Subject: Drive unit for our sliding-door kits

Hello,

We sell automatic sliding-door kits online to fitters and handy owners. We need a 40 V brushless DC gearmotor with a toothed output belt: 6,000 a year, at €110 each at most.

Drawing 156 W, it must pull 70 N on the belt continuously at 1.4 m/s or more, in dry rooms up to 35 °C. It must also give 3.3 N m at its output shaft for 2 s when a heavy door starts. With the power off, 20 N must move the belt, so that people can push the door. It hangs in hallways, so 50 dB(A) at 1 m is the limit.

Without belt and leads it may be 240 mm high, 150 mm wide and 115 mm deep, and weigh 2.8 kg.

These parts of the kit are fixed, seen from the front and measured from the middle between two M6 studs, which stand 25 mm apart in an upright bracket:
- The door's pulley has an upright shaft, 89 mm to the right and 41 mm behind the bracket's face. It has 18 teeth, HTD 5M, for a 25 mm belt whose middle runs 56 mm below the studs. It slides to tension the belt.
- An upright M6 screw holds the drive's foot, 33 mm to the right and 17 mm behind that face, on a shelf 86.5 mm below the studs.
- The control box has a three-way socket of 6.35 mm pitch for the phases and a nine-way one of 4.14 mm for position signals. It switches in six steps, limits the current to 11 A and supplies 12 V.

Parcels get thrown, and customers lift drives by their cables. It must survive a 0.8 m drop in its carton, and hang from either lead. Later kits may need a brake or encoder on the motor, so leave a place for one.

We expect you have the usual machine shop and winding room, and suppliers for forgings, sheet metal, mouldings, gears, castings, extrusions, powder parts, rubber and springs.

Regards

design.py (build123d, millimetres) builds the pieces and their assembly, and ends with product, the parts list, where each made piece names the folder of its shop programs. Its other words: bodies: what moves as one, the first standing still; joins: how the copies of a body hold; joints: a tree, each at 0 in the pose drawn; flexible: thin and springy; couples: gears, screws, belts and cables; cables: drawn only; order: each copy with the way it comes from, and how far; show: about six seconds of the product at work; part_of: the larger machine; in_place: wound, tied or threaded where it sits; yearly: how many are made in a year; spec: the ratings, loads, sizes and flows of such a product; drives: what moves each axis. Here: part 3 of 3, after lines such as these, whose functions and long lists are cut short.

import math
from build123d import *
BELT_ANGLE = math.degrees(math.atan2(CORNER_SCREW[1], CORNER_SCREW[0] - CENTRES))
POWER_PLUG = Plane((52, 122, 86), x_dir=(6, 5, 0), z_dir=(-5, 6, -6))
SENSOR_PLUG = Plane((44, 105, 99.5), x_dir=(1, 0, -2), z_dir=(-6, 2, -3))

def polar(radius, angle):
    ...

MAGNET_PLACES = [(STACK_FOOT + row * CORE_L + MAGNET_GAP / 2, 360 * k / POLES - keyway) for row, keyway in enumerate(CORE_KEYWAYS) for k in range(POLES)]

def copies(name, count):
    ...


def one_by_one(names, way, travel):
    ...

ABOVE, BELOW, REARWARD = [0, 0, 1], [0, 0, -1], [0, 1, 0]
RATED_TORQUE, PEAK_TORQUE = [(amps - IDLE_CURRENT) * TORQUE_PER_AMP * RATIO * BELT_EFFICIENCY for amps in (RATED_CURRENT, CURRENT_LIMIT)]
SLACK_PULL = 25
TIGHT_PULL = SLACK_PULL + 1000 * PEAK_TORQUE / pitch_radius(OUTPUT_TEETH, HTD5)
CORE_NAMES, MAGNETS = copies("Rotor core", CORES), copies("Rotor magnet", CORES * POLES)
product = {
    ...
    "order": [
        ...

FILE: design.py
        {"group": "rotor", "steps": [
            {"put": ["Motor shaft-1"]},
            {"put": ["Balance ring-1"], "from": ABOVE, "travel": 105},
            {"put": ["Rotor key-1"], "from": [1, 0, 0], "travel": 14},
            *one_by_one(CORE_NAMES, ABOVE, 105),
            *[{"put": [name], "from": [*polar(1, angle), 0], "travel": 15} for name, (_, angle) in zip(MAGNETS, MAGNET_PLACES)],
            *one_by_one(["Balance ring-2", "Magnet sleeve-1", "Magnet carrier-1", "Sensor magnet-1"], ABOVE, 105),
            {"put": ["Motor bearing inner ring-1", "Motor bearing outer ring-1"], "from": BELOW, "travel": 40},
            {"put": ["Small circlip-1"], "from": BELOW, "travel": 32},
            {"put": ["Motor bearing inner ring-2", "Motor bearing outer ring-2"], "from": ABOVE, "travel": 15},
            {"put": ["Small circlip-2"], "from": ABOVE, "travel": 5}]},
        {"group": "board", "steps": [
            {"put": ["Sensor board-1"]},
            {"put": ["Board socket-1"], "from": ABOVE, "travel": 12}]},
        {"group": "motor", "steps": [
            {"put": ["Front shield-1"]},
            {"put": ["@rotor"], "from": ABOVE, "travel": 45},
            {"put": ["@stator"], "from": ABOVE, "travel": 130},
            {"put": ["@board"], "from": ABOVE, "travel": 25},
            {"put": copies("Board screw", 2), "from": ABOVE, "travel": 25},
            # the grommet comes on the leads; they are plugged, soldered and clamped in the open tube
            *one_by_one(["Lead grommet-1", "Board plug-1", "Lead clamp-1"], ABOVE, 20),
            {"put": copies("Clamp screw", 2), "from": ABOVE, "travel": 15},
            *one_by_one(["Motor wave washer-1", "Rear shield-1"], ABOVE, 20),
            {"put": copies("Tie screw", 3), "from": ABOVE, "travel": 130},
            {"put": ["Motor pulley-1"], "from": BELOW, "travel": 25},
            {"put": ["Rating label-1"], "from": [0, -1, 0], "travel": 15}]},
        {"group": "output shaft", "steps": [
            {"put": ["Output shaft-1"]},
            {"put": ["Large circlip-1"], "from": BELOW, "travel": 15},
            {"put": ["Long key-1"], "from": [1, 0, 0], "travel": 8},
            *one_by_one(["Output pulley-1", "Output belt-1", "Pulley flange-1", "Spacer-1", "Pulley wave washer-1"], ABOVE, 66),
            {"put": ["Short key-1"], "from": [1, 0, 0], "travel": 12},
            *one_by_one(["Large pulley-1", "Large circlip-2", "Inner belt-1"], ABOVE, 28),
            {"put": ["Output bearing inner ring-1", "Output bearing outer ring-1"], "from": BELOW, "travel": 12},
            {"put": ["Output bearing inner ring-2", "Output bearing outer ring-2"], "from": ABOVE, "travel": 12}]},
        {"group": "bottom", "steps": [
            {"put": ["Lower shell-1"]},
            {"put": copies("Ring dowel", 2), "from": ABOVE, "travel": 10},
            {"put": ["Ear limiter-1"], "from": BELOW, "travel": 15}]},
        {"put": ["Upper shell-1"]},
        {"put": copies("Compression limiter", 4), "from": ABOVE, "travel": 6},
        *one_by_one(["Output wave washer-1", "@output shaft"], BELOW, 40),
        # The motor goes on at the inner end of its slots, where the belt is slack. Once the housing is shut, it is drawn back and its screws are tightened.
        {"put": ["@motor"], "from": ABOVE, "travel": 45},
        {"put": copies("Motor screw", 4), "from": BELOW, "travel": 45},
        {"put": ["@bottom"], "from": BELOW, "travel": 60},
        {"put": copies("Shell screw", 4), "from": BELOW, "travel": 80},
        {"put": ["Power plug-1", *copies("Power contact", 3)], "from": list(POWER_PLUG.z_dir), "travel": 20},
        {"put": ["Sensor plug-1"], "from": list(SENSOR_PLUG.z_dir), "travel": 20},
    ],
    "show": [{"move": {"output": 720}, "seconds": 2.5}, {"move": {"output": 720}, "seconds": 0.5}, {"move": {"output": 0}, "seconds": 3}],
    "spec": {"grams": 2468, "volts": 40, "watts": 156,
             "loads": [{"joint": "output", "newton_metres": round(PEAK_TORQUE, 1)}, {"on": "Output pulley-1", "newtons": round(TIGHT_PULL + SLACK_PULL), "way": [*polar(1, BELT_ANGLE), 0]}],
             "mates": [["Upper shell-1", "holes 25"]]},
}
